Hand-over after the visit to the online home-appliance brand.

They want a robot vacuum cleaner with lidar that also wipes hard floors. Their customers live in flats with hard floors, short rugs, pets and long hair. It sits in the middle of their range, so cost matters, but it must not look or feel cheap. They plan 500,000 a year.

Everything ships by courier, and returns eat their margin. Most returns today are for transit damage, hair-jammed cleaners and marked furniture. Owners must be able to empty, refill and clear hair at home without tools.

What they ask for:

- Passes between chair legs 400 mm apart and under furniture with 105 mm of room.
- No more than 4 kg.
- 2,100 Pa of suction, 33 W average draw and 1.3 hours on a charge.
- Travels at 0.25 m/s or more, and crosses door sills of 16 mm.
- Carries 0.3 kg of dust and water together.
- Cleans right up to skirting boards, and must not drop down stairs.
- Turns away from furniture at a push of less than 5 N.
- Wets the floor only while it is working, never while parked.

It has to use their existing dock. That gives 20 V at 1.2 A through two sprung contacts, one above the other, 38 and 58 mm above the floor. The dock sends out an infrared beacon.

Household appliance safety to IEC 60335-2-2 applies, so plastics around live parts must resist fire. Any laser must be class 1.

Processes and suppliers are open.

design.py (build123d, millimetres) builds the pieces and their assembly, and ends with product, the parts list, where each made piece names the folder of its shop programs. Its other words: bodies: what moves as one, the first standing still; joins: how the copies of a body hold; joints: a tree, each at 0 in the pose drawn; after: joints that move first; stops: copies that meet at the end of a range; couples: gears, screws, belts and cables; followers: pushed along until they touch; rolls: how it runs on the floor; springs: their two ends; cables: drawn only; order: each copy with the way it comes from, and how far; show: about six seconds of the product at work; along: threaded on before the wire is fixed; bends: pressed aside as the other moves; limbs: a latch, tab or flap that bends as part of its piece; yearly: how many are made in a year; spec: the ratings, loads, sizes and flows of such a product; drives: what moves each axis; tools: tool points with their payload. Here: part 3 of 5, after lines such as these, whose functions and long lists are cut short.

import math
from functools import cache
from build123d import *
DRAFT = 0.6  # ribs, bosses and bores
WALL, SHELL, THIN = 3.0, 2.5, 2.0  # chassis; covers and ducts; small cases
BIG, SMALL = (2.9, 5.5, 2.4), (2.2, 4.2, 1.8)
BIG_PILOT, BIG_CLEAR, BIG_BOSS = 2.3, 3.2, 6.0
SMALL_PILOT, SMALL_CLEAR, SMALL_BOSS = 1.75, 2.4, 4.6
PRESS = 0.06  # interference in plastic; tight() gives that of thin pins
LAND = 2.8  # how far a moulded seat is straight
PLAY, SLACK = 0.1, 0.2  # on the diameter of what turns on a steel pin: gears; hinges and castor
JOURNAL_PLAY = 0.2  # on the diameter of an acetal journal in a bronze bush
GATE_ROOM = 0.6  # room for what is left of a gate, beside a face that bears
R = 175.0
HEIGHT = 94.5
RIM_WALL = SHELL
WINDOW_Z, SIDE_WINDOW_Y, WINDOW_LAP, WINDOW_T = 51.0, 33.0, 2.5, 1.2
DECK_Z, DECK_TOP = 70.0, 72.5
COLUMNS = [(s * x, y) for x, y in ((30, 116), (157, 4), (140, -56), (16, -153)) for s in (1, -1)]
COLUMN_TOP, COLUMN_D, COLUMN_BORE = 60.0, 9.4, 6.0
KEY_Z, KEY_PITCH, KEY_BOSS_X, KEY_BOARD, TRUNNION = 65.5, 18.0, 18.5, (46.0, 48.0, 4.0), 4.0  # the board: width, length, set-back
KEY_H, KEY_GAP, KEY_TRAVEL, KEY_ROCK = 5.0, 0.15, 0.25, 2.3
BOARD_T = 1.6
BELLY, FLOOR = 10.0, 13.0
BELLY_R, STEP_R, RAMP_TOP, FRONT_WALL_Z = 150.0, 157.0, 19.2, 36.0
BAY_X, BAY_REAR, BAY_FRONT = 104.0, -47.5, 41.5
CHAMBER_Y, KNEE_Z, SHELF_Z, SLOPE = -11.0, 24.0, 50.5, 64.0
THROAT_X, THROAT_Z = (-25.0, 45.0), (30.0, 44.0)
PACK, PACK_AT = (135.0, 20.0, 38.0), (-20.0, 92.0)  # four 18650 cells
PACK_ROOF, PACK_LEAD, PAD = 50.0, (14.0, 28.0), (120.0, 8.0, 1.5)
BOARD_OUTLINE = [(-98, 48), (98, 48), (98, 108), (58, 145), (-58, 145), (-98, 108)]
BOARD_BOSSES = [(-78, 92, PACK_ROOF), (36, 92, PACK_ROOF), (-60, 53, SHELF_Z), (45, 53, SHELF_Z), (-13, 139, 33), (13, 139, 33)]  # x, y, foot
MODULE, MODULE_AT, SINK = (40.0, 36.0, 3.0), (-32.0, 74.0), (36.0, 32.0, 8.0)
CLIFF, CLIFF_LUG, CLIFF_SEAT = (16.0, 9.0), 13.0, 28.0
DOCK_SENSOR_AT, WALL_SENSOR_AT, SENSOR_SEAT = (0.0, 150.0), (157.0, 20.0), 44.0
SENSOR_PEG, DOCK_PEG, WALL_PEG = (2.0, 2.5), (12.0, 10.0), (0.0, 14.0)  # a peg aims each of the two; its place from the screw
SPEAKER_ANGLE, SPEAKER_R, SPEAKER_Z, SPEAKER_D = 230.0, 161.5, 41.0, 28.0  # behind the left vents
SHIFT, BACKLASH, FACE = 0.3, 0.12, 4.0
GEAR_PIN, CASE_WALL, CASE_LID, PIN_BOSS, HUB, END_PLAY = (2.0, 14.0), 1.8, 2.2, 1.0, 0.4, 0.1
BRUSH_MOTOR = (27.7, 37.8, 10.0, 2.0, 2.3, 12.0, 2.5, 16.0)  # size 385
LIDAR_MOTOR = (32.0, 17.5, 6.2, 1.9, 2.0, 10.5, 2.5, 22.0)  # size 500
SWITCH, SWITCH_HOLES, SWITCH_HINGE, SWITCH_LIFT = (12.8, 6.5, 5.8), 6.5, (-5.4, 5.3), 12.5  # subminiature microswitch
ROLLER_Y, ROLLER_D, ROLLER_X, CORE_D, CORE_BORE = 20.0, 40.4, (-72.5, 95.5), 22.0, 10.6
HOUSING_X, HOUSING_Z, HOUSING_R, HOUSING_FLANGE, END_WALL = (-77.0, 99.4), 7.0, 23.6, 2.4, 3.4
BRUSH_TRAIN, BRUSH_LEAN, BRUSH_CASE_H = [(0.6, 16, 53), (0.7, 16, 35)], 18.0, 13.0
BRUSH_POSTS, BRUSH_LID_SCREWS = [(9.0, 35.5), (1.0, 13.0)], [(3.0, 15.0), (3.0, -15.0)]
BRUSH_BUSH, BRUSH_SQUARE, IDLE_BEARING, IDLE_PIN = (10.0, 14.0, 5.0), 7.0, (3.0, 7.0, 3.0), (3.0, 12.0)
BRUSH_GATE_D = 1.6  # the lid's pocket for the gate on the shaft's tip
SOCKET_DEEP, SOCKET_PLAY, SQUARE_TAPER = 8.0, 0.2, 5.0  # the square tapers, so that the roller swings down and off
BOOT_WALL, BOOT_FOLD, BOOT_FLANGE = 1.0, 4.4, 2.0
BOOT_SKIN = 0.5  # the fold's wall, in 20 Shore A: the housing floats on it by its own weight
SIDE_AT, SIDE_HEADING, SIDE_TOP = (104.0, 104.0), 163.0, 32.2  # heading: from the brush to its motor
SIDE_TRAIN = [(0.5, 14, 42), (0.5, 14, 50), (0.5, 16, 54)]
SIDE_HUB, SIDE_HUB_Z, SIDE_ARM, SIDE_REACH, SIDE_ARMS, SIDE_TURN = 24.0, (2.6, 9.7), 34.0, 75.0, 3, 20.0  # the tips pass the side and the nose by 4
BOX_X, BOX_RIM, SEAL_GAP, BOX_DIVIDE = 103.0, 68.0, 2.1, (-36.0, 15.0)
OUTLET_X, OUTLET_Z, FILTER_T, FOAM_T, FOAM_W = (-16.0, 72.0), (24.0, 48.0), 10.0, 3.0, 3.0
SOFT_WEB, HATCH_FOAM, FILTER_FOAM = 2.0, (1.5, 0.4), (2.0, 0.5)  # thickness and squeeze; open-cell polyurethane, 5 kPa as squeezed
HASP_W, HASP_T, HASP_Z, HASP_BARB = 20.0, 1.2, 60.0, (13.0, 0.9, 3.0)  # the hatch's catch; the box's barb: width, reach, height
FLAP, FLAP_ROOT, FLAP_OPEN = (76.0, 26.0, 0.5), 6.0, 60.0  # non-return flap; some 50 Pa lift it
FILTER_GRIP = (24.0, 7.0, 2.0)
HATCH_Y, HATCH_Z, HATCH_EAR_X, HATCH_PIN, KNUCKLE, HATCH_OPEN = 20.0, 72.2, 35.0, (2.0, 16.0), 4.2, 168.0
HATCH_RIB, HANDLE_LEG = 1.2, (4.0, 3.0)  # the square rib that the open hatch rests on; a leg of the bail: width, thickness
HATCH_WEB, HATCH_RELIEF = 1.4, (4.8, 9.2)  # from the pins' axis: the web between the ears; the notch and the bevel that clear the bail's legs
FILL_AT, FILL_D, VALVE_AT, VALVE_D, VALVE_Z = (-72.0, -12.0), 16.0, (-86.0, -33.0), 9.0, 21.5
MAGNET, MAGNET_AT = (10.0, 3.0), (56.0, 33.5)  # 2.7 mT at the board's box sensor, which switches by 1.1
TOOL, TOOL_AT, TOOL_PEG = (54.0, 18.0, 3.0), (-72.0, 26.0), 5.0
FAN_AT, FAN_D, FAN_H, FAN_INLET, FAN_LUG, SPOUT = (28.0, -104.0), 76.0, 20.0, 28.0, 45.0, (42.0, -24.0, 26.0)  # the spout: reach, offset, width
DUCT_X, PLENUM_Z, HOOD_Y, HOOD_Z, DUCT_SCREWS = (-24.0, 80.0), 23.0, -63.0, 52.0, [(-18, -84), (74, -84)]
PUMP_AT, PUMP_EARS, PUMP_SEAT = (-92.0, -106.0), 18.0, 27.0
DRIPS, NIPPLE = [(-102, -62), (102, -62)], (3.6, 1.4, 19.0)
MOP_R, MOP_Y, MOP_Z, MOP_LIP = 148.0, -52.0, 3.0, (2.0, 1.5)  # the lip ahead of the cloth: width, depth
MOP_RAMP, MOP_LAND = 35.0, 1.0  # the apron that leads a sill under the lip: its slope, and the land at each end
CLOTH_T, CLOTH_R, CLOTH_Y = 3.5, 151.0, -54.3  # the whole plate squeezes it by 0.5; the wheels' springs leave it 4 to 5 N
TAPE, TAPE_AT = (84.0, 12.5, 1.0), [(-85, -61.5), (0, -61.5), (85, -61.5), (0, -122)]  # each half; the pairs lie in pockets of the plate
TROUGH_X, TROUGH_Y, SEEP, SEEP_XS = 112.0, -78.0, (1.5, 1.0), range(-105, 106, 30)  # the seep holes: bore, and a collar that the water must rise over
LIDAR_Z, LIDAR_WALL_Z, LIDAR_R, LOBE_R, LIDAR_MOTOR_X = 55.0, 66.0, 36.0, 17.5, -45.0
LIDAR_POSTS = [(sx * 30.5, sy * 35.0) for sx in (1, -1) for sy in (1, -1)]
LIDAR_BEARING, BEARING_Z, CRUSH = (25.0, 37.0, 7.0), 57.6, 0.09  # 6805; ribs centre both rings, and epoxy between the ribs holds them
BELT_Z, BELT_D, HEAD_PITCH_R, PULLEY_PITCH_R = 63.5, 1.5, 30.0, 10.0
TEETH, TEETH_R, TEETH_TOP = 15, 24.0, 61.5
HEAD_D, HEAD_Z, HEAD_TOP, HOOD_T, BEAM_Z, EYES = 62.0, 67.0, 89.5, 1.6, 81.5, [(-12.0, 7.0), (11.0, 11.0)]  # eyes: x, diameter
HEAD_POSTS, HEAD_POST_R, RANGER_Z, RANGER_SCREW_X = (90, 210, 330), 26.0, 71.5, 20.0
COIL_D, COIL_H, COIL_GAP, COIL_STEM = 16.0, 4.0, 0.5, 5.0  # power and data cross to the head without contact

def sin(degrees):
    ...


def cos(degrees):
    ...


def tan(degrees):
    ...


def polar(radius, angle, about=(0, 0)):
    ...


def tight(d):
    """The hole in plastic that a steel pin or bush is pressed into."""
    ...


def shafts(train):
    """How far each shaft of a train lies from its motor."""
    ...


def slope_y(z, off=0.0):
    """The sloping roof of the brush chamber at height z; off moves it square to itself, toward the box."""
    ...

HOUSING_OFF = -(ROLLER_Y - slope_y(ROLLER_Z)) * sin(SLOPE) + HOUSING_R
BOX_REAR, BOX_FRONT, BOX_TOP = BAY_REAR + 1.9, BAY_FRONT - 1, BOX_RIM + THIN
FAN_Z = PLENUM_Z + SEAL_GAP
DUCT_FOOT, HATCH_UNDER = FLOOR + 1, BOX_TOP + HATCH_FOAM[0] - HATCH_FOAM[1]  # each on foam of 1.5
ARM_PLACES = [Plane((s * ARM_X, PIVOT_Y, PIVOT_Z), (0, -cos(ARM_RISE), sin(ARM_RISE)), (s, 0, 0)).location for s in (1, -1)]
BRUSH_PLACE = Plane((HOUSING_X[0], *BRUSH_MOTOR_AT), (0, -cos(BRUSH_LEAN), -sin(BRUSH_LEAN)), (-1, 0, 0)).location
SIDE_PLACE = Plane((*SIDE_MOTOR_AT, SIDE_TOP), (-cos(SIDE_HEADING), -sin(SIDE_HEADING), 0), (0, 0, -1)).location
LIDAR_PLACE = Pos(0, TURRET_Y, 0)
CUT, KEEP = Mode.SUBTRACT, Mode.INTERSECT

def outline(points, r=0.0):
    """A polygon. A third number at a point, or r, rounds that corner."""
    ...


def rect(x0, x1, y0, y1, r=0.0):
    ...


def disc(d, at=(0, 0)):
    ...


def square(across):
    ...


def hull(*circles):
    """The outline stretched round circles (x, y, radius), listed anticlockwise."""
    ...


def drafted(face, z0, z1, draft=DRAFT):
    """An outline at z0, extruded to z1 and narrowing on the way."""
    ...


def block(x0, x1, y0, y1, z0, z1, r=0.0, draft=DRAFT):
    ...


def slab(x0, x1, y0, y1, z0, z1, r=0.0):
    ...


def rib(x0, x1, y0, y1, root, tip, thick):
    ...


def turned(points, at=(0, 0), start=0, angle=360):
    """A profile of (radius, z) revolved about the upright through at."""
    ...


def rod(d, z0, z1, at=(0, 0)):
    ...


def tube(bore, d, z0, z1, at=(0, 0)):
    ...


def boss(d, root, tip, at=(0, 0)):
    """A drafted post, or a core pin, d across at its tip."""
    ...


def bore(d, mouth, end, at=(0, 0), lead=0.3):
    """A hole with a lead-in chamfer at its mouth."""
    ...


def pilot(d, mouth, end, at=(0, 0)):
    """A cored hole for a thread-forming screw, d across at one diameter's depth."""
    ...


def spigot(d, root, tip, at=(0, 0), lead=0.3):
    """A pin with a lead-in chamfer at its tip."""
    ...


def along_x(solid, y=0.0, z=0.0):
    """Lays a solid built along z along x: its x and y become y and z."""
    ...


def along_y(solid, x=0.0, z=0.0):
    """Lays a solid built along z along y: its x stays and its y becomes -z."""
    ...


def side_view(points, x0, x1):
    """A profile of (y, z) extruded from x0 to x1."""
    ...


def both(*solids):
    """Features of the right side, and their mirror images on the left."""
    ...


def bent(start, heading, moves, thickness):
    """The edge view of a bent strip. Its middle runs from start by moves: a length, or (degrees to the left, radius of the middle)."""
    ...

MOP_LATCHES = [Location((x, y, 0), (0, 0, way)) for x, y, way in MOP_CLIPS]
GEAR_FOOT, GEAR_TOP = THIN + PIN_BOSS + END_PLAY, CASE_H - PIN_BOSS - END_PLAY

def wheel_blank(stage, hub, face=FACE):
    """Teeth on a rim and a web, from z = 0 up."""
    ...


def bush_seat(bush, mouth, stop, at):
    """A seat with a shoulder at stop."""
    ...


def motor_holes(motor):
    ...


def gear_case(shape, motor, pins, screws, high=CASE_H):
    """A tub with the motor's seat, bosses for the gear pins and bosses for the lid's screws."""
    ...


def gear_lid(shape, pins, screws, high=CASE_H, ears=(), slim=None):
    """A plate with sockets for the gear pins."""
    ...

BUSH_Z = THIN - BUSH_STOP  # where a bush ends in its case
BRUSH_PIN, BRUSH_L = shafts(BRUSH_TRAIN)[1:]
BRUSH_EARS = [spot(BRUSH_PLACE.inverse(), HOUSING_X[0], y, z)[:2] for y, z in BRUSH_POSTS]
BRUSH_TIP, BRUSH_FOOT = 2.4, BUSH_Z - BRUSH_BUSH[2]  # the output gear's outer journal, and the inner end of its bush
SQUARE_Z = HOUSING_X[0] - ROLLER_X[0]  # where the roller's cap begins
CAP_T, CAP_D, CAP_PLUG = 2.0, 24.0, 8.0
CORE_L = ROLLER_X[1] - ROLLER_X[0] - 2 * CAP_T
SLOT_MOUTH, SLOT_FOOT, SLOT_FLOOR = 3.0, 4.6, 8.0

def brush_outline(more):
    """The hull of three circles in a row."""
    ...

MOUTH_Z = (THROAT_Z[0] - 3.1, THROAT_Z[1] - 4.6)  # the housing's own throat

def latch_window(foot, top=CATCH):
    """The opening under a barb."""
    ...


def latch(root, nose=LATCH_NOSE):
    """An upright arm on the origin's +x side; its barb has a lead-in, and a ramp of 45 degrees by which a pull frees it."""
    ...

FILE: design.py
@cache
def make_brush_shaft():
    """In the case's z: the last wheel between two journals, and the square that turns the roller."""
    with BuildPart() as shaft:
        add(Pos(0, 0, GEAR_FOOT) * wheel_blank(BRUSH_TRAIN[1], BRUSH_BUSH[0] + 2))
        end, journal = SQUARE_Z - SOCKET_DEEP + 0.5, BRUSH_BUSH[0] - JOURNAL_PLAY
        add([rod(BRUSH_BUSH[0] + 2, THIN + END_PLAY, GEAR_FOOT), spigot(journal, THIN + END_PLAY, SQUARE_Z + 0.2), spigot(BRUSH_TIP, GEAR_FOOT + FACE, BRUSH_CASE_H + 1, lead=0.1)])
        drive = [drafted(square(BRUSH_SQUARE), SQUARE_Z + 0.6, SQUARE_Z - 2), drafted(square(BRUSH_SQUARE - 5.2 * tan(DRAFT)), SQUARE_Z - 2, end, SQUARE_TAPER)]
        add([part & boss(journal - 0.3, SQUARE_Z + 1, end) for part in drive])  # its corners stay within the journal
        add(boss(4, end, GEAR_FOOT + 1.6), mode=CUT)
    return shaft.part


@cache
def make_brush_case():
    with BuildPart() as case:
        add(gear_case(brush_outline, BRUSH_MOTOR, [BRUSH_PIN], BRUSH_LID_SCREWS, BRUSH_CASE_H))
        add(boss(BRUSH_BUSH[1] + 3.6, 0, BRUSH_FOOT, (BRUSH_L, 0)))
        add(bush_seat(BRUSH_BUSH, BRUSH_FOOT, BUSH_Z, (BRUSH_L, 0)), mode=CUT)
    return case.part


@cache
def make_brush_lid():
    with BuildPart() as lid:
        ears = [hull((x, y, 3), ((x + BRUSH_L) / 2, y / 2, 4)) for x, y in BRUSH_EARS]
        add(gear_lid(brush_outline, [BRUSH_PIN], BRUSH_LID_SCREWS, BRUSH_CASE_H, ears))
        thrust = BRUSH_CASE_H + 1.1
        add(rod(BRUSH_TIP + 3, BRUSH_CASE_H - PIN_BOSS, BRUSH_CASE_H + CASE_LID + GATE_ROOM, (BRUSH_L, 0)))
        add(rod(BRUSH_GATE_D, thrust, thrust + GATE_ROOM, (BRUSH_L, 0)), mode=CUT)
        add([bore(BRUSH_TIP + PLAY, BRUSH_CASE_H - PIN_BOSS, thrust, (BRUSH_L, 0), 0.2), *(rod(SMALL_CLEAR, BRUSH_CASE_H, BRUSH_CASE_H + CASE_LID, at) for at in BRUSH_EARS)], mode=CUT)
    return lid.part


def dovetail(less, reach, tip):
    """The foot of a blade or bristle strip, and what stands on it, along +x."""
    side = [(SLOT_FLOOR + less, SLOT_FOOT / 2 - less), (CORE_D / 2 - 0.8, SLOT_MOUTH / 2 - less), (CORE_D / 2 + 0.5, SLOT_MOUTH / 2 - less), (reach, tip / 2)]
    return [*side, *((x, -y) for x, y in side[::-1])]


@cache
def make_roller_core():
    with BuildPart() as core:
        with BuildSketch():
            Circle(CORE_D / 2)
            Rectangle(CORE_BORE, CORE_BORE, mode=CUT)
            with PolarLocations(0, 4):
                add(outline(dovetail(0, CORE_D / 2 + 1, SLOT_MOUTH)), mode=CUT)
        extrude(amount=CORE_L)
    return core.part


@cache
def make_roller_blade():
    with BuildPart() as blade:
        add(drafted(outline(dovetail(0.05, ROLLER_D / 2, 0.8)), 0, CORE_L, 0))
    return blade.part


@cache
def make_bristle_strip():
    """Tufts of nylon in a plastic back."""
    with BuildPart() as strip:
        add(drafted(outline(dovetail(0.05, CORE_D / 2 + 0.8, SLOT_MOUTH - 0.1)), 0, CORE_L, 0))
        tuft = along_x(turned([(0, CORE_D / 2), (1.2, CORE_D / 2), (2, ROLLER_D / 2 - 0.1), (0, ROLLER_D / 2 - 0.1)]))
        add([Pos(0, 0, CORE_L * (k + 0.5) / 32) * tuft for k in range(32)])
    return strip.part


def roller_cap(*hollows):
    """A flange under z = 0 that shuts the core's slots, and a square plug."""
    with BuildPart() as cap:
        add([rod(CAP_D, -CAP_T, 0), slab(*[s * (CORE_BORE + PRESS) / 2 for s in (-1, 1, -1, 1)], 0, CAP_PLUG, 1)])
        chamfer(cap.faces().sort_by(Axis.Z)[-1].edges(), 0.4)
        add(hollows, mode=CUT)
    return cap.part


@cache
def make_drive_cap():
    """The socket turns the roller: 19 N on each corner of the square at 0.25 N m. With the guard out, the roller swings down by 7 degrees and comes off."""
    socket = BRUSH_SQUARE + SOCKET_PLAY
    return roller_cap(drafted(square(socket), SOCKET_DEEP - CAP_T, -CAP_T, -DRAFT), drafted(square(socket + 0.8), -CAP_T, 0.5 - CAP_T, 45))


@cache
def make_idle_cap():
    return roller_cap(bore(tight(IDLE_PIN[0]), -CAP_T, IDLE_PIN[1] - CAP_T - END_WALL - 0.3), boss(CORE_BORE - 3.6, CAP_PLUG, IDLE_PIN[1] - CAP_T - END_WALL - 0.3))


BOOT_Z, BOOT_GAP = sum(MOUTH_Z) / 2, -HOUSING_OFF
BOOT_H = BOOT_GAP + WALL + BOOT_WALL


def boot_ring(z, more, r):
    """A section of the boot at the height z over the housing: the throat's outline, grown by more. Its middle follows the throat through the housing's wall and the chamber's roof."""
    low, high = THROAT_Z if z > 0 else MOUTH_Z
    x, y = (THROAT_X[1] - THROAT_X[0]) / 2 + more, (high - low) / sin(SLOPE) / 2 + more
    middle = (sum(THROAT_Z) / 2 - BOOT_Z - max(z, BOOT_GAP) * cos(SLOPE)) / sin(SLOPE) * min(z / BOOT_GAP, 1) if z > 0 else -z / tan(SLOPE)
    return Pos(0, 0, z) * rect(-x, x, middle - y, middle + y, r)


def boot_room(inside):
    """The boot's wall, outside or inside: one thin fold between housing and roof, and a neck through each."""
    less = BOOT_WALL * inside
    neck = BOOT_WALL + 0.2 * less + 0.1
    crest = [(BOOT_GAP / 2 + s * (0.2 if inside else 0.55), BOOT_FOLD + less - BOOT_SKIN * inside, 3 + less - BOOT_SKIN * inside) for s in (-1, 1)]
    rows = [(-SHELL, 0, 1), (0, 0, 1), (neck, 0, 1), *crest, (BOOT_GAP - neck, 0, 1), (BOOT_GAP, 0, 1), (BOOT_H, 0, 1)]
    return Solid.make_loft([boot_ring(z, more - less, r + BOOT_WALL - less).outer_wire() for z, more, r in rows], ruled=True)


@cache
def make_boot():
    """A bellows held at both ends: a flange and a bead button it into the brush housing, and another pair into the chamber's roof.
    Its fold is 12 long, for a way of 10.5 at full lift."""
    with BuildPart() as boot:
        add(boot_room(False))
        for z, way, more in ((BOOT_WALL - SHELL, -1, BOOT_WALL), (0, 1, BOOT_FLANGE), (BOOT_GAP, -1, BOOT_FLANGE), (BOOT_GAP + WALL, 1, BOOT_WALL)):
            add(Solid.extrude(boot_ring(z, more, 1 + more), (0, 0, way * BOOT_WALL)))
        add(boot_room(True), mode=CUT)
    return boot.part


# ---------------------------------------------------------------- dust and water box


def box_room(more, foot):
    """The box's outside, or with more = -wall its inside: deep at the rear, shallow over the shelf."""
    plan = block(-BOX_X - more, BOX_X + more, BOX_REAR - more, BOX_FRONT + more, BOX_RIM, foot, 4 + more)
    off = WALL + SEAL_GAP - more
    knee, top = KNEE_Z + off * tan((90 - SLOPE) / 2), SHELF_Z + WALL + 0.5 - more
    return plan - side_view([(CHAMBER_Y - off - 0.3, 0), (slope_y(knee, off), knee), (slope_y(top, off), top), (R, top), (R, 0)], -R, R)


def coupling_pocket(more):
    return block(VALVE_AT[0] - 7 - more, VALVE_AT[0] + 7 + more, BAY_REAR - 5, VALVE_AT[1] + 7 + more, FLOOR, VALVE_Z + more)


INLET_Z = (THROAT_Z[0] + 1.5, THROAT_Z[1] + 1.5)
DUST_X, DUST_Y = (BOX_DIVIDE[0] + 2, BOX_X - 4), (BOX_REAR + THIN, BOX_DIVIDE[1] - 2)
FILTER_X, FILTER_Z = (OUTLET_X[0] - 4, OUTLET_X[1] + 4), (OUTLET_Z[0] - 5, BOX_RIM - 0.2)
FILTER_Y = BOX_REAR + THIN + (BOX_RIM - FILTER_Z[0]) * tan(DRAFT) + FILTER_FOAM[0] - FILTER_FOAM[1]  # at its foot
FILTER_LEAN = (FILTER_Z[1] - FILTER_Z[0]) * tan(DRAFT)
HASP_X, HASP_Y = sum(DUST_X) / 2, DUST_Y[0] - 3.4  # the hatch's rear edge
FLAP_Z = INLET_Z[0] - 2  # its free edge

def box_hollow():
    """Dust on the right, water in an L to the left of it and in front."""
    dx, dy = BOX_DIVIDE
    walls = [block(dx - 0.8, dx + 0.8, -R, dy + 0.8, BOX_RIM, FLOOR, draft=-DRAFT), block(dx, R, dy - 0.8, dy + 0.8, BOX_RIM, SHELF_Z, draft=-DRAFT), coupling_pocket(THIN),
             rod(VALVE_D + 4, VALVE_Z, VALVE_Z + 5, VALVE_AT), block(FILTER_X[0] - 1, FILTER_X[1] + 1, FILTER_Y + 3, FILTER_Y + 4.6, FLOOR, FILTER_Z[0])]
    for x, way in zip(FILTER_X, (-1, 1)):  # the filter's guides
        walls += [block(x + way * 0.05, x + way * 2.2, -R, FILTER_Y + FILTER_T + 2.1, FLOOR, BOX_RIM - 12),
                  block(x - way * 3, x + way * 2.2, FILTER_Y + FILTER_T - 0.05, FILTER_Y + FILTER_T + 2.1, FLOOR, BOX_RIM - 12)]
    return box_room(-THIN, FLOOR + THIN).cut(*walls)


@cache
def make_box():
    with BuildPart() as box:
        add(box_room(0, FLOOR))
        wide, reach, high = HASP_BARB  # for the hatch's hasp: square below, a lead-in above
        add(side_view([(BOX_REAR + 1, HASP_Z), (BOX_REAR - reach, HASP_Z), (BOX_REAR - reach, HASP_Z + 0.5), (BOX_REAR + 0.2, HASP_Z + high), (BOX_REAR + 1, HASP_Z + high)], HASP_X - wide / 2, HASP_X + wide / 2))
        add(box_hollow(), mode=CUT)
        add([coupling_pocket(0), bore(VALVE_D, VALVE_Z + 5, VALVE_Z, VALVE_AT), slab(*THROAT_X, CHAMBER_Y - 7, 2, *INLET_Z),
             along_y(block(*OUTLET_X, -OUTLET_Z[1], -OUTLET_Z[0], BOX_REAR + THIN + 1, BOX_REAR - 1, 2, -DRAFT))], mode=CUT)
    return box.part


def knuckle(x0, x1, foot):
    """A lug about the hatch's pin, standing on z = foot."""
    r = KNUCKLE / 2
    return side_view([(HATCH_Y - r - 0.1, foot), (HATCH_Y + r + 0.1, foot), (HATCH_Y + r, HATCH_Z), (HATCH_Y - r, HATCH_Z)], x0, x1) + along_x(rod(KNUCKLE, x0, x1), HATCH_Y, HATCH_Z)


@cache
def make_box_top():
    """Welded on the box: it shuts the tank and frames the dust opening."""
    with BuildPart() as top:
        add(slab(-BOX_X, BOX_X, BOX_REAR - 1.4, BOX_FRONT, BOX_RIM, BOX_TOP, 4))
        add([*both(knuckle(HATCH_EAR_X - 1.5, HATCH_EAR_X + 1.5, BOX_TOP)), tube(MAGNET[0] + 0.1, MAGNET[0] + 2.7, BOX_TOP, BOX_TOP + MAGNET[1] - 0.5, MAGNET_AT),
             spigot(TOOL_PEG + PLAY, BOX_TOP, BOX_TOP + TOOL[2], TOOL_AT) - rod(TOOL_PEG - 2.4, BOX_TOP, HEIGHT, TOOL_AT)])
        add([block(x, x + 1.2, y, y + 12, BOX_RIM, BOX_RIM - 1.5) for x in (-BOX_X + THIN + 0.1, BOX_X - THIN - 1.3) for y in (-20, 22)])  # locate it for the weld
        add([slab(*DUST_X, *DUST_Y, BOX_RIM, BOX_TOP, 2), rod(FILL_D, BOX_RIM, BOX_TOP, FILL_AT), slab(HASP_X - HASP_W / 2 - 0.5, HASP_X + HASP_W / 2 + 0.5, -R, BOX_REAR, BOX_RIM, BOX_TOP),
             along_x(rod(tight(HATCH_PIN[0]), -BOX_X, BOX_X), HATCH_Y, HATCH_Z)], mode=CUT)
    return top.part


def hasp_window():
    wide, _, high = HASP_BARB
    return slab(HASP_X - wide / 2 - 0.5, HASP_X + wide / 2 + 0.5, -R, BOX_REAR, HASP_Z - 0.05, HASP_Z + high + 0.5)


@cache
def make_hatch():
    """Its hasp hangs behind the box and snaps over a barb there; it bends by 1.5 %, and only once the box is out of the bay.
    Wide open, it rests by a rib on the bail and the magnet, well away from its pins."""
    with BuildPart() as hatch:
        add(slab(DUST_X[0] - 3.4, DUST_X[1] + 3.4, DUST_Y[0] - 3.4, DUST_Y[1] + 3.4, HATCH_UNDER, HATCH_UNDER + THIN, 4))
        inner, top = HATCH_EAR_X - 1.8, HATCH_UNDER + THIN
        add(both(along_x(rod(KNUCKLE, inner - 6, inner), HATCH_Y, HATCH_Z), slab(inner - 6, inner, DUST_Y[1], HATCH_Y, HATCH_UNDER, top)))
        add(slab(-inner, inner, DUST_Y[1], HATCH_Y - HATCH_WEB, HATCH_UNDER, top))
        rest = HATCH_Y - (BOX_TOP + HANDLE_LEG[1] - HATCH_Z - (top + HATCH_RIB - HATCH_Z) * cos(HATCH_OPEN)) / sin(HATCH_OPEN)
        add(block(-HATCH_EAR_X, MAGNET_AT[0] + MAGNET[0] / 2, rest - HATCH_RIB, rest, top, top + HATCH_RIB))
        notch, bevel = (HATCH_Y - reach for reach in HATCH_RELIEF)
        add(both(side_view([(HATCH_Y, HATCH_UNDER), (HATCH_Y, top), (bevel, top), (notch, HATCH_Z), (notch, HATCH_UNDER)], HATCH_EAR_X + 1, HATCH_EAR_X + HANDLE_LEG[0] + 2.6)), mode=CUT)
        add(block(HASP_X - 20, HASP_X + 20, DUST_Y[0] - 2, DUST_Y[0] - 0.4, HATCH_UNDER + THIN, HATCH_UNDER + THIN + 1.2))  # grip
        tip = HASP_Z - 4.5  # bevelled inside, as a lead-in and for a fingertip
        hasp = side_view([(HASP_Y - 1, HATCH_UNDER), (HASP_Y + HASP_T + 1, HATCH_UNDER), (HASP_Y + HASP_T + 1, tip + 3), (HASP_Y + 0.6, tip), (HASP_Y - 1, tip)], DUST_X[0], DUST_X[1])
        add(hasp & block(HASP_X - HASP_W / 2, HASP_X + HASP_W / 2, HASP_Y, HASP_Y + HASP_T + 0.15, HATCH_UNDER, tip))
        add(hasp_window(), mode=CUT)
        add(along_x(rod(HATCH_PIN[0] + SLACK, -BOX_X, BOX_X), HATCH_Y, HATCH_Z), mode=CUT)
    return hatch.part


@cache
def make_inlet_flap():
    """Glued along its top edge, it lies on the inlet from inside; suction lifts it."""
    wide, long, thick = FLAP
    with BuildPart() as flap:
        add(slab(-wide / 2, wide / 2, 0, long, 0, thick, 2))
    return flap.part


@cache
def make_handle():
    """A bail on the hatch's pins; it lies flat on the tank."""
    inner, (wide, thick) = HATCH_EAR_X + 1.8, HANDLE_LEG
    with BuildPart() as bail:
        with BuildSketch(Plane.XY.offset(BOX_TOP)):
            add(outline([(-inner - wide, HATCH_Y + 2), (inner + wide, HATCH_Y + 2), (inner + wide, BOX_FRONT - 0.5, 6), (-inner - wide, BOX_FRONT - 0.5, 6)]))
            add(outline([(-inner, HATCH_Y), (inner, HATCH_Y), (inner, BOX_FRONT - 8, 5), (-inner, BOX_FRONT - 8, 5)]), mode=CUT)
        extrude(amount=thick)
        add(both(along_x(rod(KNUCKLE, inner, inner + wide), HATCH_Y, HATCH_Z), slab(inner, inner + wide, HATCH_Y, HATCH_Y + 3, BOX_TOP + 0.4, BOX_TOP + thick)))
        add(along_x(rod(HATCH_PIN[0] + SLACK, -BOX_X, BOX_X), HATCH_Y, HATCH_Z), mode=CUT)
    return bail.part


@cache
def make_cleaning_tool():
    """A comb at one end, a hook for hair at the other; it clips on a peg of the box, where the lid traps it."""
    long, wide, thick = TOOL
    with BuildPart() as tool:
        with BuildSketch():
            RectangleRounded(long, wide, 2)
            Circle(TOOL_PEG / 2, mode=CUT)
            SlotOverall(18, 1.4, mode=CUT)  # lets the hole spring
            with Locations((-long / 2, 0)):
                with GridLocations(0, 3, 1, 5):
                    SlotOverall(20, 1.4, mode=CUT)
            add(outline([(long / 2 - 16, wide), (long / 2 - 16, 4), (long / 2 - 5, -3, 0.6), (long / 2 - 9, wide)]), mode=CUT)
        extrude(amount=thick)
    return tool.part


@cache
def make_fill_plug():
    """A bead holds it under the box's top; a pinhole lets air in as the pump draws."""
    with BuildPart() as plug:
        add(turned([(0, -4), (FILL_D / 2 - 0.8, -4), (FILL_D / 2 + 0.7, -THIN - 0.5), (FILL_D / 2 + 0.3, -THIN), (FILL_D / 2 + 0.3, 0), (FILL_D / 2 + 3, 0), (FILL_D / 2 + 3, 1.6), (FILL_D / 2 - 2, 1.6), (FILL_D / 2 - 2.2, -2), (0, -2)]))
        add(slab(-4, 4, FILL_D / 2 + 1, FILL_D / 2 + 10, 0, 1.6, 2))
        add(rod(1, -4, 0), mode=CUT)
    return plug.part


def gasket(long, wide, thick, web=FOAM_W):
    """A die-cut frame round an opening."""
    with BuildPart() as frame:
        with BuildSketch():
            RectangleRounded(long + 2 * web, wide + 2 * web, 2 + web)
            RectangleRounded(long, wide, 2, mode=CUT)
        extrude(amount=thick)
    return frame.part


@cache
def make_inlet_gasket():
    return gasket(THROAT_X[1] - THROAT_X[0] + 3, (INLET_Z[1] - INLET_Z[0]) / sin(SLOPE) + 3.5, FOAM_T)


@cache
def make_outlet_gasket():
    return gasket(OUTLET_X[1] - OUTLET_X[0] + 1, OUTLET_Z[1] - OUTLET_Z[0] + 1, FOAM_T)


@cache
def make_hatch_gasket():
    return gasket(DUST_X[1] - DUST_X[0], DUST_Y[1] - DUST_Y[0], HATCH_FOAM[0], SOFT_WEB)


@cache
def make_filter_gasket():
    return gasket(FILTER_X[1] - FILTER_X[0] - 5, FILTER_Z[1] - FILTER_Z[0] - 5, FILTER_FOAM[0], SOFT_WEB)


@cache
def make_pack_pad():
    with BuildPart() as pad:
        add(slab(-PAD[0] / 2, PAD[0] / 2, -PAD[1] / 2, PAD[1] / 2, 0, PAD[2], 2))
    return pad.part


# ---------------------------------------------------------------- air and water


def plenum_corners(more):
    (x0, x1), (x, y) = DUCT_X, FAN_AT
    return [(x0 - more, BAY_REAR + more + 0.1), (x0 - more, HOOD_Y - 2 - more), (x - 28 - more, y + 14 - more / 2), (x - 28 - more, y - 26 - more, 20 + more),
            (x + 28 + more, y - 26 - more, 20 + more), (x + 28 + more, y + 14 - more / 2), (x1 + more, HOOD_Y - 2 - more), (x1 + more, BAY_REAR + more + 0.1)]


def duct_room(less, top, hood_top):
    """Plenum, screw pockets and hood: the outside, or with less the inside."""
    x0, x1 = DUCT_X
    return [drafted(outline(plenum_corners(-less)), DUCT_FOOT, top), block(x0 + less + 0.2, x1 - less - 0.2, HOOD_Y + less, BAY_REAR + 1 - 1.3 * less, DUCT_FOOT, hood_top),
            *(drafted(hull((x, y, 6 - less), (x + math.copysign(16, FAN_AT[0] - x), y + 7, 6 - less)), DUCT_FOOT, top) for x, y in DUCT_SCREWS)]


@cache
def make_fan_duct():
    """Stands on a gasket on the floor: the bay's rear wall with its grille, a hood behind it, and the plenum under the blower."""
    with BuildPart() as duct:
        add([*duct_room(0, PLENUM_Z, HOOD_Z + THIN), block(*DUCT_X, BAY_REAR - SHELL, BAY_REAR + 1, DUCT_FOOT, DECK_Z)])
        add([*duct_room(SHELL, PLENUM_Z - THIN, HOOD_Z), slab(-R, R, BAY_REAR, 0, 0, HEIGHT), rod(FAN_INLET, FLOOR, PLENUM_Z, FAN_AT),
             *(rod(BIG_CLEAR, FLOOR, PLENUM_Z, at) for at in DUCT_SCREWS)], mode=CUT)
        pitch = (OUTLET_X[1] - OUTLET_X[0] + THIN) / 9
        add([slab(x, x + pitch - THIN, BAY_REAR - THIN - 1, BAY_REAR, *OUTLET_Z) for x in (OUTLET_X[0] + k * pitch for k in range(9))], mode=CUT)
    return duct.part


DUCT_SEAL = [(DUCT_X[0] - 0.15, BAY_REAR), (DUCT_X[0] - 0.15, DUCT_SCREWS[0][1] - 7), (FAN_AT[0] - 29, DUCT_SCREWS[0][1] - 7), (FAN_AT[0] - 29, FAN_AT[1] - 27, 21)]
DUCT_SEAL += [(2 * FAN_AT[0] - x, *rest) for x, *rest in DUCT_SEAL[::-1]]


@cache
def make_duct_gasket():
    with BuildPart() as frame:
        with BuildSketch():
            add(outline(DUCT_SEAL))
            add([outline(plenum_corners(-WALL - 0.5)), *(disc(BIG_BOSS + 0.2, at) for at in DUCT_SCREWS)], mode=CUT)
        extrude(amount=1.5)
    return frame.part


@cache
def make_fan_gasket():
    with BuildPart() as ring:
        add(tube(FAN_INLET + 1, FAN_INLET + 13, 0, FOAM_T))
    return ring.part


SPOUT_X, SPOUT_Y = FAN_AT[0] + SPOUT[0], FAN_AT[1] + SPOUT[1]
EXHAUST_R = R - RIM_WALL - 1.2


def exhaust_room(more, x0=SPOUT_X - 4, x1=R, draft=-DRAFT):
    return along_x(block(-SPOUT[2] / 2 - more, SPOUT[2] / 2 + more, -FAN_H / 2 - more, FAN_H / 2 + more, x0, x1, 2 + more, draft), SPOUT_Y, FAN_Z + FAN_H / 2)


@cache
def make_exhaust_duct():
    """Pushed on the blower's spout; its mouth follows the rear wall."""
    with BuildPart() as duct:
        add(exhaust_room(SHELL))
        add([exhaust_room(-PRESS / 2, x1=SPOUT_X - 4 + LAND, draft=0), exhaust_room(-PRESS / 2, SPOUT_X - 4 + LAND)], mode=CUT)
        add(rod(2 * EXHAUST_R, 0, HEIGHT).rotate(Axis.Z, 180), mode=KEEP)
    return duct.part


@cache
def make_exhaust_foam():
    """Open-cell foam that quietens the exhaust."""
    with BuildPart() as foam:
        add(slab(-SPOUT[2] / 2 - 0.5, SPOUT[2] / 2 + 0.5, -FAN_H / 2 - 0.5, FAN_H / 2 + 0.5, 0, 10, 2))
    return foam.part


def mop_outline(radius, front):
    return (disc(2 * radius) & rect(-R, R, -R, front)).face()


def tape_pockets(more, top):
    """One along the whole front edge and one at the rear."""
    long, wide, _ = TAPE
    return [slab(x0 - long / 2 - more, x1 + long / 2 + more, y - wide / 2 - more, y + wide / 2 + more, MOP_Z, top) for (x0, y), (x1, _) in ((TAPE_AT[0], TAPE_AT[2]), (TAPE_AT[3], TAPE_AT[3]))]


TAPE_Z = MOP_Z + 2 * TAPE[2]
SEEP_Y = TROUGH_Y + 3.8
APRON_FOOT = (MOP_Y - MOP_LIP[0] + MOP_LAND, MOP_Z - MOP_LIP[1])
APRON_TIP = (APRON_FOOT[0] + (BELLY - MOP_LAND - APRON_FOOT[1]) / tan(MOP_RAMP), BELLY - MOP_LAND)


@cache
def make_mop_plate():
    """Flat on the cloth. Both outlets drip into one trough, which fills and overflows through a row of holes.
    An apron rises from the lip to the belly."""
    top, inside = MOP_Z + SHELL, rod(2 * MOP_R - 2, MOP_Z, BELLY)
    with BuildPart() as plate:
        add(drafted(mop_outline(MOP_R, MOP_Y), MOP_Z, BELLY))
        add(drafted(mop_outline(MOP_R - SHELL, MOP_Y - SHELL), BELLY, top), mode=CUT)
        ribs = [*(rib(x, x, -R, TROUGH_Y, top, BELLY, 1.8) for x in SEEP_XS), rib(-R, R, -100, -100, top, BELLY, 1.8), rib(-TROUGH_X, TROUGH_X, TROUGH_Y, TROUGH_Y, top, BELLY, 1.8),
                *both(rib(TROUGH_X, TROUGH_X, TROUGH_Y, MOP_Y - 2, top, BELLY, 1.8), rib(DRIPS[1][0] - 8, DRIPS[1][0] - 8, TAPE_AT[0][1] - TAPE[1] / 2, MOP_Y - 2, top, BELLY, 1.8))]
        add([feature & inside for feature in ribs + tape_pockets(THIN, TAPE_Z + SHELL)])
        add([rod(SEEP[0] + 2, top, top + SEEP[1], (x, SEEP_Y)) for x in SEEP_XS])
        wide, deep = MOP_LIP
        apron = [(MOP_Y - wide, MOP_Z), (MOP_Y - wide + 0.1, MOP_Z - deep), APRON_FOOT, APRON_TIP, (APRON_TIP[0], BELLY), (MOP_Y + (BELLY - top) / tan(MOP_RAMP), BELLY), (MOP_Y, top), (MOP_Y - wide, top)]
        add(side_view(apron, -R, R) & (drafted(disc(2 * MOP_R), MOP_Z, BELLY) + rod(2 * MOP_R - 1, 0, MOP_Z)))
        add([place * latch(MOP_Z + 1) for place in MOP_LATCHES])
        add([*tape_pockets(0.2, TAPE_Z), *(rod(SEEP[0], MOP_Z, BELLY, (x, SEEP_Y)) for x in SEEP_XS), *(place * latch_window(MOP_Z) for place in MOP_LATCHES)], mode=CUT)
    return plate.part


@cache
def make_mop_cloth():
    with BuildPart() as cloth:
        add(drafted(mop_outline(CLOTH_R, CLOTH_Y), 0, CLOTH_T, 0))
        fillet(cloth.edges().filter_by(Axis.Z), 6)
    return cloth.part


# ---------------------------------------------------------------- lidar, about its own axis

LIDAR_FLOOR = LIDAR_Z + THIN
ROTOR_Z = BEARING_Z + LIDAR_BEARING[2] + 0.6
GROOVE = BELT_D / 2 + 1.4  # half the width of a pulley's rim


def groove(pitch_r):
    """Points of a rim with a vee groove, from below."""
    root = pitch_r - BELT_D / 2
    return [(pitch_r + 0.9, BELT_Z - GROOVE), (pitch_r + 0.9, BELT_Z - 1.25), (root, BELT_Z - 0.43), (root, BELT_Z + 0.43), (pitch_r + 0.9, BELT_Z + 1.25), (pitch_r + 0.9, BELT_Z + GROOVE)]


def crush_ribs(face, back, root, tip):
    """Narrow straight ribs on a drafted wall, which grip a bearing at the radius face."""
    lead, way = math.copysign(0.3, back - face), math.copysign(1, tip - root)
    return [turned([(back, root), (face, root), (face, tip - 2.5 * way), (face + lead, tip), (back, tip)], start=40 * k, angle=math.degrees(0.8 / face)) for k in range(9)]


def lidar_outline(more):
    return hull((0, 0, LIDAR_R + more), (LIDAR_MOTOR_X, 0, LOBE_R + more))


@cache
def make_lidar_base():
    race = LIDAR_BEARING[1] / 2 - CRUSH / 2
    with BuildPart() as base:
        add(drafted(lidar_outline(0), LIDAR_Z, LIDAR_WALL_Z))
        add([drafted(hull((x, y, 4.5), (0.7 * x, 0.7 * y, 4.5)), LIDAR_Z, LIDAR_FLOOR) for x, y in LIDAR_POSTS])
        add([boss(SMALL[1] + 3.6, LIDAR_Z + 1, DECK_Z, at) for at in LIDAR_POSTS])
        add(drafted(lidar_outline(-CASE_WALL), LIDAR_WALL_Z, LIDAR_FLOOR), mode=CUT)
        add(turned([(race - 1.6, LIDAR_FLOOR), (race + 2, LIDAR_FLOOR), (race + 1.9, ROTOR_Z - 1.2), (race - 1.6, ROTOR_Z - 1.2)]) - boss(2 * race + 0.5, ROTOR_Z - 1.2, BEARING_Z))
        add(crush_ribs(race, race + 1, BEARING_Z, ROTOR_Z - 1.2))
        add(tube(COIL_D + PLAY, COIL_D + 3, LIDAR_FLOOR, LIDAR_FLOOR + 3))
        narrow, wide = (drafted(bent((TEETH_R, 0), 90, [(arc / TEETH, TEETH_R)], 1.4), LIDAR_FLOOR, TEETH_TOP) for arc in (90, 180))
        add([Rot(0, 0, 360 / TEETH * k) * (wide if k else narrow) for k in range(TEETH)])  # the narrow one marks zero
        add([Pos(LIDAR_MOTOR_X, 0, LIDAR_Z) * hole for hole in motor_holes(LIDAR_MOTOR)] + [rod(6, LIDAR_Z, LIDAR_FLOOR)], mode=CUT)
        add([boss(SMALL[1] + 0.4, LIDAR_Z, DECK_Z - THIN, at) + rod(SMALL_CLEAR, LIDAR_Z, DECK_Z, at) for at in LIDAR_POSTS], mode=CUT)
    return base.part


@cache
def make_lidar_rotor():
    journal, skirt = LIDAR_BEARING[0] / 2 + CRUSH / 2, HEAD_PITCH_R - 2.4
    with BuildPart() as rotor:
        add(turned([(0, ROTOR_Z), (journal - 2.2, ROTOR_Z), (journal - 2.1, BEARING_Z + 0.2), (journal - 0.35, BEARING_Z + 0.2), (journal - 0.25, ROTOR_Z - 0.6),
                    (journal + 1.4, ROTOR_Z - 0.6), (journal + 1.5, ROTOR_Z), (skirt, ROTOR_Z), (skirt + 0.05, BELT_Z - GROOVE), *groove(HEAD_PITCH_R), (HEAD_PITCH_R + 0.9, HEAD_Z), (0, HEAD_Z)]))
        add(crush_ribs(journal, journal - 1, ROTOR_Z - 0.6, BEARING_Z + 0.2))
        add([boss(SMALL_BOSS - 0.4, HEAD_Z, HEAD_TOP - HOOD_T, polar(HEAD_POST_R, a + 180)) for a in HEAD_POSTS])
        add([boss(SMALL_BOSS, HEAD_Z, RANGER_Z, (s * RANGER_SCREW_X, 0)) for s in (1, -1)])
        add([pilot(SMALL_PILOT, HEAD_TOP - HOOD_T, HEAD_TOP - 10, polar(HEAD_POST_R, a + 180)) for a in HEAD_POSTS], mode=CUT)
        add([pilot(SMALL_PILOT, RANGER_Z, ROTOR_Z, (s * RANGER_SCREW_X, 0)) for s in (1, -1)], mode=CUT)
        add([rod(COIL_STEM + PLAY, ROTOR_Z, HEAD_Z), slab(-2.4, 2.4, TEETH_R - 3.3, TEETH_R + 3.3, ROTOR_Z, HEAD_Z)], mode=CUT)
    return rotor.part


@cache
def make_lidar_hood():
    outer = HEAD_D / 2
    with BuildPart() as hood:
        add(turned([(0, HEAD_TOP), (outer - 0.4, HEAD_TOP, 1.5), (outer, HEAD_Z + 0.1), (outer - HOOD_T, HEAD_Z + 0.1), (outer - HOOD_T - 0.4, HEAD_TOP - HOOD_T), (0, HEAD_TOP - HOOD_T)]))
        add([along_y(boss(d + 0.6, outer + 1, 15), x, BEAM_Z) for x, d in EYES], mode=CUT)
        add([rod(SMALL_CLEAR, HEAD_TOP - HOOD_T, HEAD_TOP, polar(HEAD_POST_R, a + 180)) for a in HEAD_POSTS], mode=CUT)
    return hood.part


@cache
def make_lidar_pulley():
    inner, shaft = PULLEY_PITCH_R - 2.2, tight(LIDAR_MOTOR[4]) / 2
    with BuildPart() as pulley:
        add(turned([(shaft, LIDAR_FLOOR + 2.5), (2.6, LIDAR_FLOOR + 2.5), (2.6, BELT_Z - GROOVE), *groove(PULLEY_PITCH_R), (inner, BELT_Z + GROOVE), (inner - 0.1, BELT_Z - 0.6),
                    (2.7, BELT_Z - 0.6), (2.6, BELT_Z + GROOVE), (shaft, BELT_Z + GROOVE)]))
        add([Rot(0, 0, a) * slab(2, inner + 0.5, -0.5, 0.5, BELT_Z - 1, BELT_Z + GROOVE - 0.4) for a in (0, 120, 240)])
    return pulley.part


# ---------------------------------------------------------------- boards, bare

BOARD_HOLES = [(x, y, BIG_CLEAR) for x, y, _ in BOARD_BOSSES] + [(x, y, COLUMN_D + 2) for x, y in COLUMNS[:2]]
KEY_OUTLINE = [(sx * KEY_BOARD[0] / 2, sy * KEY_BOARD[1] / 2 - KEY_BOARD[2]) for sx, sy in ((-1, -1), (1, -1), (1, 1), (-1, 1))]
KEY_HOLES = [(s * KEY_BOSS_X, 0, SMALL_CLEAR) for s in (1, -1)]


def bare_board(points, holes):
    with BuildPart() as board:
        with BuildSketch():
            add(outline(points))
            add([disc(d, (x, y)) for x, y, d in holes], mode=CUT)
        extrude(amount=BOARD_T)
    return board.part


@cache
def make_main_board():
    return bare_board(BOARD_OUTLINE, BOARD_HOLES)


@cache
def make_key_board():
    return bare_board(KEY_OUTLINE, KEY_HOLES)


# ---------------------------------------------------------------- bought parts, to their outside sizes


@cache
def make_screw(d, head, high, long, tapping=True):
    """A pan head with a cross recess; the shank points to -z."""
    point = (0.8 * d, 0.1 * d) if tapping else (0.12 * d, 0.38 * d)
    with BuildPart() as screw:
        add(turned([(0, -long), (point[1], -long), (d / 2, point[0] - long), (d / 2, 0), (head / 2, 0), (head / 2, 0.55 * high), (0.32 * head, high), (0, high)]))
        add([Rot(0, 0, a) * slab(-0.24 * head, 0.24 * head, -0.11 * d, 0.11 * d, 0.45 * high, high) for a in (0, 90)], mode=CUT)
    return screw.part


@cache
def make_pin(d, long, lead=0.0):
    with BuildPart() as pin:
        add(rod(d, 0, long))
        chamfer(pin.edges().filter_by(GeomType.CIRCLE), lead or 0.1 * d)
    return pin.part


@cache
def make_ring(inside, outside, long):
    """A sintered bush, or one ring of a ball bearing."""
    with BuildPart() as ring:
        add(tube(inside, outside, 0, long))
        chamfer(ring.edges().filter_by(GeomType.CIRCLE), 0.15)
    return ring.part


def bearing_rings(bearing):
    inside, outside, wide = bearing
    split = inside + 0.32 * (outside - inside)
    return make_ring(inside, split, wide), make_ring(split + 0.04, outside, wide)


@cache
def make_motor(motor, encoder=False):
    """The can under z = 0, with terminals, or with the Hall board, the magnet's cap and a socket."""
    d, long, nose, high, shaft, _, thread, apart = motor
    with BuildPart() as can:
        add([turned([(0, 0), (d / 2, 0, 0.9), (d / 2, 3 - long), (d / 2 - 0.5, 3 - long), (d / 2 - 0.5, -long), (0, -long)]), rod(nose, 0, high)])
        if encoder:
            add([rod(d - 1, -long - 1.2, -long), rod(12, -long - 3.4, -long), slab(-5, 5, 7, 11, -long - 3.4, -long)])
        else:
            add([rod(nose, -long - 1.5, -long), *(slab(s * d / 3 - 0.2, s * d / 3 + 0.2, -1, 1, -long - 2.5, -long) for s in (1, -1))])
        add([rod(shaft + 0.04, -3, high), *(rod(thread, -4, 0, (0, s * apart / 2)) for s in (1, -1))], mode=CUT)
    return can.part


@cache
def make_motor_shaft(motor):
    with BuildPart() as shaft:
        add(spigot(motor[4], -2.9, motor[5], lead=0.2))
    return shaft.part


@cache
def make_switch():
    """Subminiature microswitch, lying on z = 0; the lever is at +y."""
    long, high, thick = SWITCH
    with BuildPart() as case:
        add(slab(-long / 2, long / 2, -1.5, high - 1.5, 0, thick, 0.4))
        add([slab(x - 0.25, x + 0.25, -5, -1.5, thick / 2 - 0.6, thick / 2 + 0.6) for x in (-5.08, 0, 5.08)])
        add([rod(2, 0, thick, (s * SWITCH_HOLES / 2, 0)) for s in (1, -1)] + [rod(1.3, thick / 2 - 1.7, thick / 2 + 1.7, SWITCH_HINGE)], mode=CUT)
    return case.part


@cache
def make_switch_lever(long, pressed=0.0):
    low, high = SWITCH[2] / 2 - 1.6, SWITCH[2] / 2 + 1.6
    with BuildPart() as lever:
        with Locations(Location((*SWITCH_HINGE, 0), (0, 0, SWITCH_LIFT - pressed))):
            add([rod(1.2, low, high), slab(0, long, -0.15, 0.15, low, high)])
    return lever.part


@cache
def make_key_switch():
    with BuildPart() as body:
        add([slab(-3, 3, -3, 3, 0, 3.5), *(slab(-4.5, 4.5, y - 0.35, y + 0.35, 0, 0.3) for y in (-2.25, 2.25))])
        add(rod(3.6, 1.5, 3.5), mode=CUT)
    return body.part


@cache
def make_key_button():
    with BuildPart() as button:
        add(rod(3.5, 1.5 + KEY_TRAVEL + 0.05, KEY_H))
    return button.part


@cache
def make_pack():
    with BuildPart() as pack:
        Box(*PACK, align=(Align.CENTER, Align.CENTER, Align.MIN))
        fillet(pack.edges().filter_by(Axis.X), 7)
    return pack.part


@cache
def make_module():
    """Processor, memory and radio under a shield."""
    long, wide, high = MODULE
    with BuildPart() as module:
        add([slab(-long / 2, long / 2, -wide / 2, wide / 2, 0, 1), slab(1.5 - long / 2, long / 2 - 1.5, 1.5 - wide / 2, wide / 2 - 1.5, 1, high, 1)])
    return module.part


@cache
def make_heat_sink():
    long, wide, high = SINK
    with BuildPart() as sink:
        add(slab(-long / 2, long / 2, -wide / 2, wide / 2, 0, high))
        with Locations((0, 0, high)):
            with GridLocations(0, (wide - 1.4) / 8, 1, 8):
                Box(long, (wide - 1.4) / 8 - 1.4, 2 * (high - THIN), mode=CUT)
    return sink.part


def sensor(body, lug_z, lug_to, *eyes):
    """A module with one lug about the origin."""
    with BuildPart() as module:
        add([body, drafted(hull((0, 0, 3.4), (*lug_to, 3.4)), lug_z, lug_z + THIN, 0)])
        add([rod(BIG_CLEAR, lug_z, lug_z + THIN), *eyes], mode=CUT)
    return module.part


def peg_hole(at, z):
    return rod(SENSOR_PEG[0] + PLAY, z, z + SENSOR_PEG[1] + 0.5, at)


@cache
def make_cliff_sensor():
    x = -CLIFF_LUG
    return sensor(slab(x - CLIFF[0] / 2, x + CLIFF[0] / 2, -CLIFF[1] / 2, CLIFF[1] / 2, BELLY + 1.5, CLIFF_SEAT + THIN, 1), CLIFF_SEAT, (x, 0),
                  *(rod(5, BELLY, BELLY + 3, (x + s * 3.8, 0)) for s in (1, -1)))


@cache
def make_dock_sensor():
    return sensor(slab(-16, 16, 6, 14, SENSOR_SEAT, WINDOW_Z + 11, 1), SENSOR_SEAT, (0, 8), peg_hole(DOCK_PEG, SENSOR_SEAT), *(along_y(rod(6, 12.5, 14), x, WINDOW_Z) for x in (-9, 0, 9)))


@cache
def make_wall_sensor():
    y = SIDE_WINDOW_Y - WALL_SENSOR_AT[1]
    return sensor(slab(-4, 4, y - 6, y + 6, FRONT_WALL_Z, WINDOW_Z + 11, 1), FRONT_WALL_Z, (0, y), peg_hole(WALL_PEG, FRONT_WALL_Z), *(along_x(rod(5, 2.5, 4), y, WINDOW_Z + s * 6) for s in (1, -1)))


@cache
def make_speaker():
    """Its rim on z = 0, its magnet above."""
    with BuildPart() as speaker:
        add(turned([(SPEAKER_D / 2 - 2, 0), (SPEAKER_D / 2, 0), (SPEAKER_D / 2, 1.1), (11, 3.1), (6.75, 3.1), (6.75, 5), (0, 5), (0, 1.2), (5, 2), (SPEAKER_D / 2 - 2, 0.8)]))
    return speaker.part


@cache
def make_blower():
    """Volute with its spout and lugs, and the motor with its driver on top; the inlet faces down at z = 0."""
    reach, offset, wide = SPOUT
    with BuildPart() as blower:
        add(turned([(0, 0), (FAN_D / 2, 0, 5), (FAN_D / 2, FAN_H, 5), (0, FAN_H)]))
        add([along_x(slab(-wide / 2, wide / 2, -FAN_H / 2, FAN_H / 2, 0, reach, 2), offset, FAN_H / 2), drafted(hull((-FAN_LUG, 0, 4), (FAN_LUG, 0, 4)), 0, THIN, 0)])
        add([rod(40, FAN_H, FAN_H + 3), rod(8, FAN_H, FAN_H + 5), slab(12, 19, -6, 6, FAN_H + 3, FAN_H + 7)])
        add([rod(FAN_D - 5, THIN, FAN_H - THIN), rod(FAN_INLET, 0, THIN), rod(4.1, THIN, FAN_H + 3), slab(0, reach, offset - wide / 2 + THIN, offset + wide / 2 - THIN, THIN, FAN_H - THIN),
             *(rod(BIG_CLEAR, 0, THIN, (s * FAN_LUG, 0)) for s in (1, -1))], mode=CUT)
    return blower.part


@cache
def make_impeller():
    with BuildPart() as impeller:
        add([rod(56, 12, 13.2), rod(12, 8, FAN_H - THIN - 0.5), rod(4, 8, FAN_H + 2.9), tube(FAN_INLET, 56, THIN + 1, THIN + 2)])
        add([Rot(0, 0, 40 * k) * drafted(bent((FAN_INLET / 2 + 1, 0), -55, [(42, 24)], 1), THIN + 1.5, 12.5, 0) for k in range(9)])
    return impeller.part


PUMP_PORTS, PUMP_PORT_Z = (8.0, 0.0, -8.0), 5.0


@cache
def make_pump():
    """Twin peristaltic head with ears and three barbs, under its gear motor."""
    with BuildPart() as pump:
        add([rod(26, 0, 11), rod(16, 11, 29), drafted(hull((-PUMP_EARS, 0, 4), (PUMP_EARS, 0, 4)), 0, THIN, 0), *(along_y(spigot(3.2, 8, 19), x, PUMP_PORT_Z) for x in PUMP_PORTS)])
        add([rod(16, 0, 8), rod(3.1, 0, 13), *(rod(BIG_CLEAR, 0, THIN, (s * PUMP_EARS, 0)) for s in (1, -1))], mode=CUT)
    return pump.part


@cache
def make_pump_rotor():
    with BuildPart() as rotor:
        add([rod(14, 0.5, 2), rod(3, 0.5, 12.9), *(rod(5, 2, 7.5, polar(5, a)) for a in (0, 120, 240))])
    return rotor.part


@cache
def make_coupling():
    """An elbow with a split peg that snaps through the bay's floor; its spigot opens the tank's valve, and its top face takes the valve's seal."""
    with BuildPart() as elbow:
        add([rod(10, FLOOR, VALVE_Z - 0.9), spigot(4, FLOOR, VALVE_Z + 4), along_y(spigot(3.2, 0, -13), 0, FLOOR + 3.5)])
        add(turned([(0, FLOOR), (2.45, FLOOR), (2.45, BELLY - 0.05), (2.9, BELLY - 0.05), (2.1, BELLY - 1.8), (0, BELLY - 1.8)]) & slab(-3, 3, -1.8, 1.8, 0, FLOOR))
        add([slab(-1, 1, -5, 5, 0, FLOOR + 1), rod(2, FLOOR + 2.5, VALVE_Z + 4), along_y(rod(1.8, -13, 0), 0, FLOOR + 3.5)], mode=CUT)
    return elbow.part


@cache
def make_valve():
    """A grommet with a flange inside the tank and a bead under it; it seals on the coupling's face, lifts off without drag and holds the pick-up tube."""
    r, inner = VALVE_D / 2 + 0.3, 1.7
    with BuildPart() as valve:
        add(turned([(inner + 0.5, VALVE_Z - 1.2), (r - 0.4, VALVE_Z - 1.2), (r + 0.5, VALVE_Z), (r, VALVE_Z), (r, VALVE_Z + 5), (r + 1, VALVE_Z + 5), (r + 1, VALVE_Z + 6),
                    (3.2, VALVE_Z + 6), (3.2, VALVE_Z + 10), (inner, VALVE_Z + 10), (inner, VALVE_Z + 6), (inner + 0.5, VALVE_Z + 5)]))
    return valve.part

@cache
def make_filter():
    """Pleats in a frame, which tapers as the box's wall and guides do; a finger pulls it out by its tab."""
    (x0, x1), (z0, z1), pleats = FILTER_X, FILTER_Z, 22
    ridge = [(x0 + 2 + (x1 - x0 - 4) * k / (2 * pleats), FILTER_Y + (1 if k % 2 else FILTER_T - 2)) for k in range(2 * pleats + 1)]
    with BuildPart() as cassette:
        add(side_view([(FILTER_Y, z0), (FILTER_Y + FILTER_T, z0), (FILTER_Y + FILTER_T + FILTER_LEAN, z1), (FILTER_Y - FILTER_LEAN, z1)], x0, x1))
        add(slab(x0 + 3, x1 - 3, -R, R, z0 + 3, z1 - 3), mode=CUT)
        add(drafted(outline(ridge + [(x, y + 1.2) for x, y in ridge[::-1]]), z0 + 2, z1 - 2, 0))
        wide, reach, thick = FILTER_GRIP
        add(slab((x0 + x1 - wide) / 2, (x0 + x1 + wide) / 2, FILTER_Y + FILTER_T - 2, FILTER_Y + FILTER_T + reach, z1 - thick, z1, 2))
    return cassette.part


@cache
def make_tape():
    """One half of a hook-and-loop pad."""
    with BuildPart() as tape:
        add(slab(-TAPE[0] / 2, TAPE[0] / 2, -TAPE[1] / 2, TAPE[1] / 2, 0, TAPE[2], 2))
    return tape.part


@cache
def make_belt():
    path = hull((0, 0, HEAD_PITCH_R), (LIDAR_MOTOR_X, 0, PULLEY_PITCH_R)).outer_wire()
    with BuildPart() as belt:
        with BuildSketch(Plane(path @ 0, z_dir=path % 0)):
            Circle(BELT_D / 2)
        sweep(path=path)
    return belt.part


@cache
def make_ranger():
    """Laser, lens and line sensor on their board, with the light fork under it."""
    top = RANGER_Z + 1.2
    with BuildPart() as ranger:
        add([slab(-23, 23, -12, 10, RANGER_Z, top, 3), slab(-5, 5, 0, TEETH_R + 3, RANGER_Z, top), slab(-17, 17, -6, 10, top, BEAM_Z + 5.8), slab(-15, 15, -9, -7.8, top, BEAM_Z + 5.8)])
        add([along_y(rod(d, 0, 21), x, BEAM_Z) for x, d in EYES] + [slab(-2, 2, TEETH_R - 3, TEETH_R + 3, TEETH_TOP - 2, RANGER_Z)])
        add([slab(-2, 2, TEETH_R - 1.4, TEETH_R + 1.4, TEETH_TOP - 2, TEETH_TOP + 1), *(along_y(rod(d - 2, 19.5, 21), x, BEAM_Z) for x, d in EYES),
             *(rod(SMALL_CLEAR, RANGER_Z, top, (s * RANGER_SCREW_X, 0)) for s in (1, -1))], mode=CUT)
    return ranger.part


def coil(z0, z1, face):
    """A coil in half a pot core, with its circuit; the infrared link looks through the middle of its face."""
    return rod(COIL_D, z0, z1) - rod(3, face - 1.5, face + 1.5)


@cache
def make_base_coil():
    with BuildPart() as sender:
        add(coil(LIDAR_FLOOR, LIDAR_FLOOR + COIL_H, LIDAR_FLOOR + COIL_H))
    return sender.part


@cache
def make_head_coil():
    face = LIDAR_FLOOR + COIL_H + COIL_GAP
    with BuildPart() as receiver:
        add([coil(face, ROTOR_Z, face), spigot(COIL_STEM, ROTOR_Z, HEAD_Z - 0.5)])
    return receiver.part


# ---------------------------------------------------------------- places

FLIP = Rot(180, 0, 0)
HANDS = (1, -1)  # right, left


def geared(train, k, z=0.0):
    """The place of shaft k in its case, turned so that its teeth mesh."""
    turn = 0.0
    for _, driver, driven in train[:k]:
        turn = (180 + (180 - turn * driver) / driven) % (360 / driven)
    return Location((shafts(train)[k], 0, z), (0, 0, turn))


def across(x, y, z):
    """A place whose z points along +x."""
    return Plane.YZ.shift_origin((0, y, z)).offset(x).location


def on_slope(z, off, way):
    """A place on the throat's middle, square to the slope; its z points up to the box (1) or down to the brush (-1)."""
    return Plane((sum(THROAT_X) / 2, slope_y(z, off), z), (1, 0, 0), (0, -way * sin(SLOPE), way * cos(SLOPE))).location


def handed(place, hand):
    """A switch lies on one side or on the other."""
    return place if hand > 0 else place * Pos(0, 0, SWITCH[2]) * Rot(0, 180, 0)


def motor_screws(place, motor):
    return [place * Pos(0, s * motor[7] / 2, THIN) for s in HANDS]


BRUSH_SHAFT_PLACE = BRUSH_PLACE * geared(BRUSH_TRAIN, 2) * Rot(0, 0, 5 * 360 / BRUSH_TRAIN[1][2])
ROLLER_PLACE = BRUSH_SHAFT_PLACE * Pos(0, 0, SQUARE_Z - CAP_T) * FLIP
IDLE_PLACE = ROLLER_PLACE * Pos(0, 0, CORE_L) * FLIP
IDLE_END = IDLE_PLACE * Pos(0, 0, -CAP_T - END_WALL - 0.3)
SIDE_SHAFT_PLACE = SIDE_PLACE * geared(SIDE_TRAIN, 3) * Rot(0, 0, -SIDE_TURN)
SIDE_BRUSH_PLACE = SIDE_SHAFT_PLACE * Pos(0, 0, SIDE_TOP) * FLIP
WHEEL_MOTOR_PLACES = [ARM_PLACES[0] * Rot(0, 0, 180), ARM_PLACES[1]]  # sockets up
LIDAR_MOTOR_PLACE = LIDAR_PLACE * Pos(LIDAR_MOTOR_X, 0, LIDAR_Z)
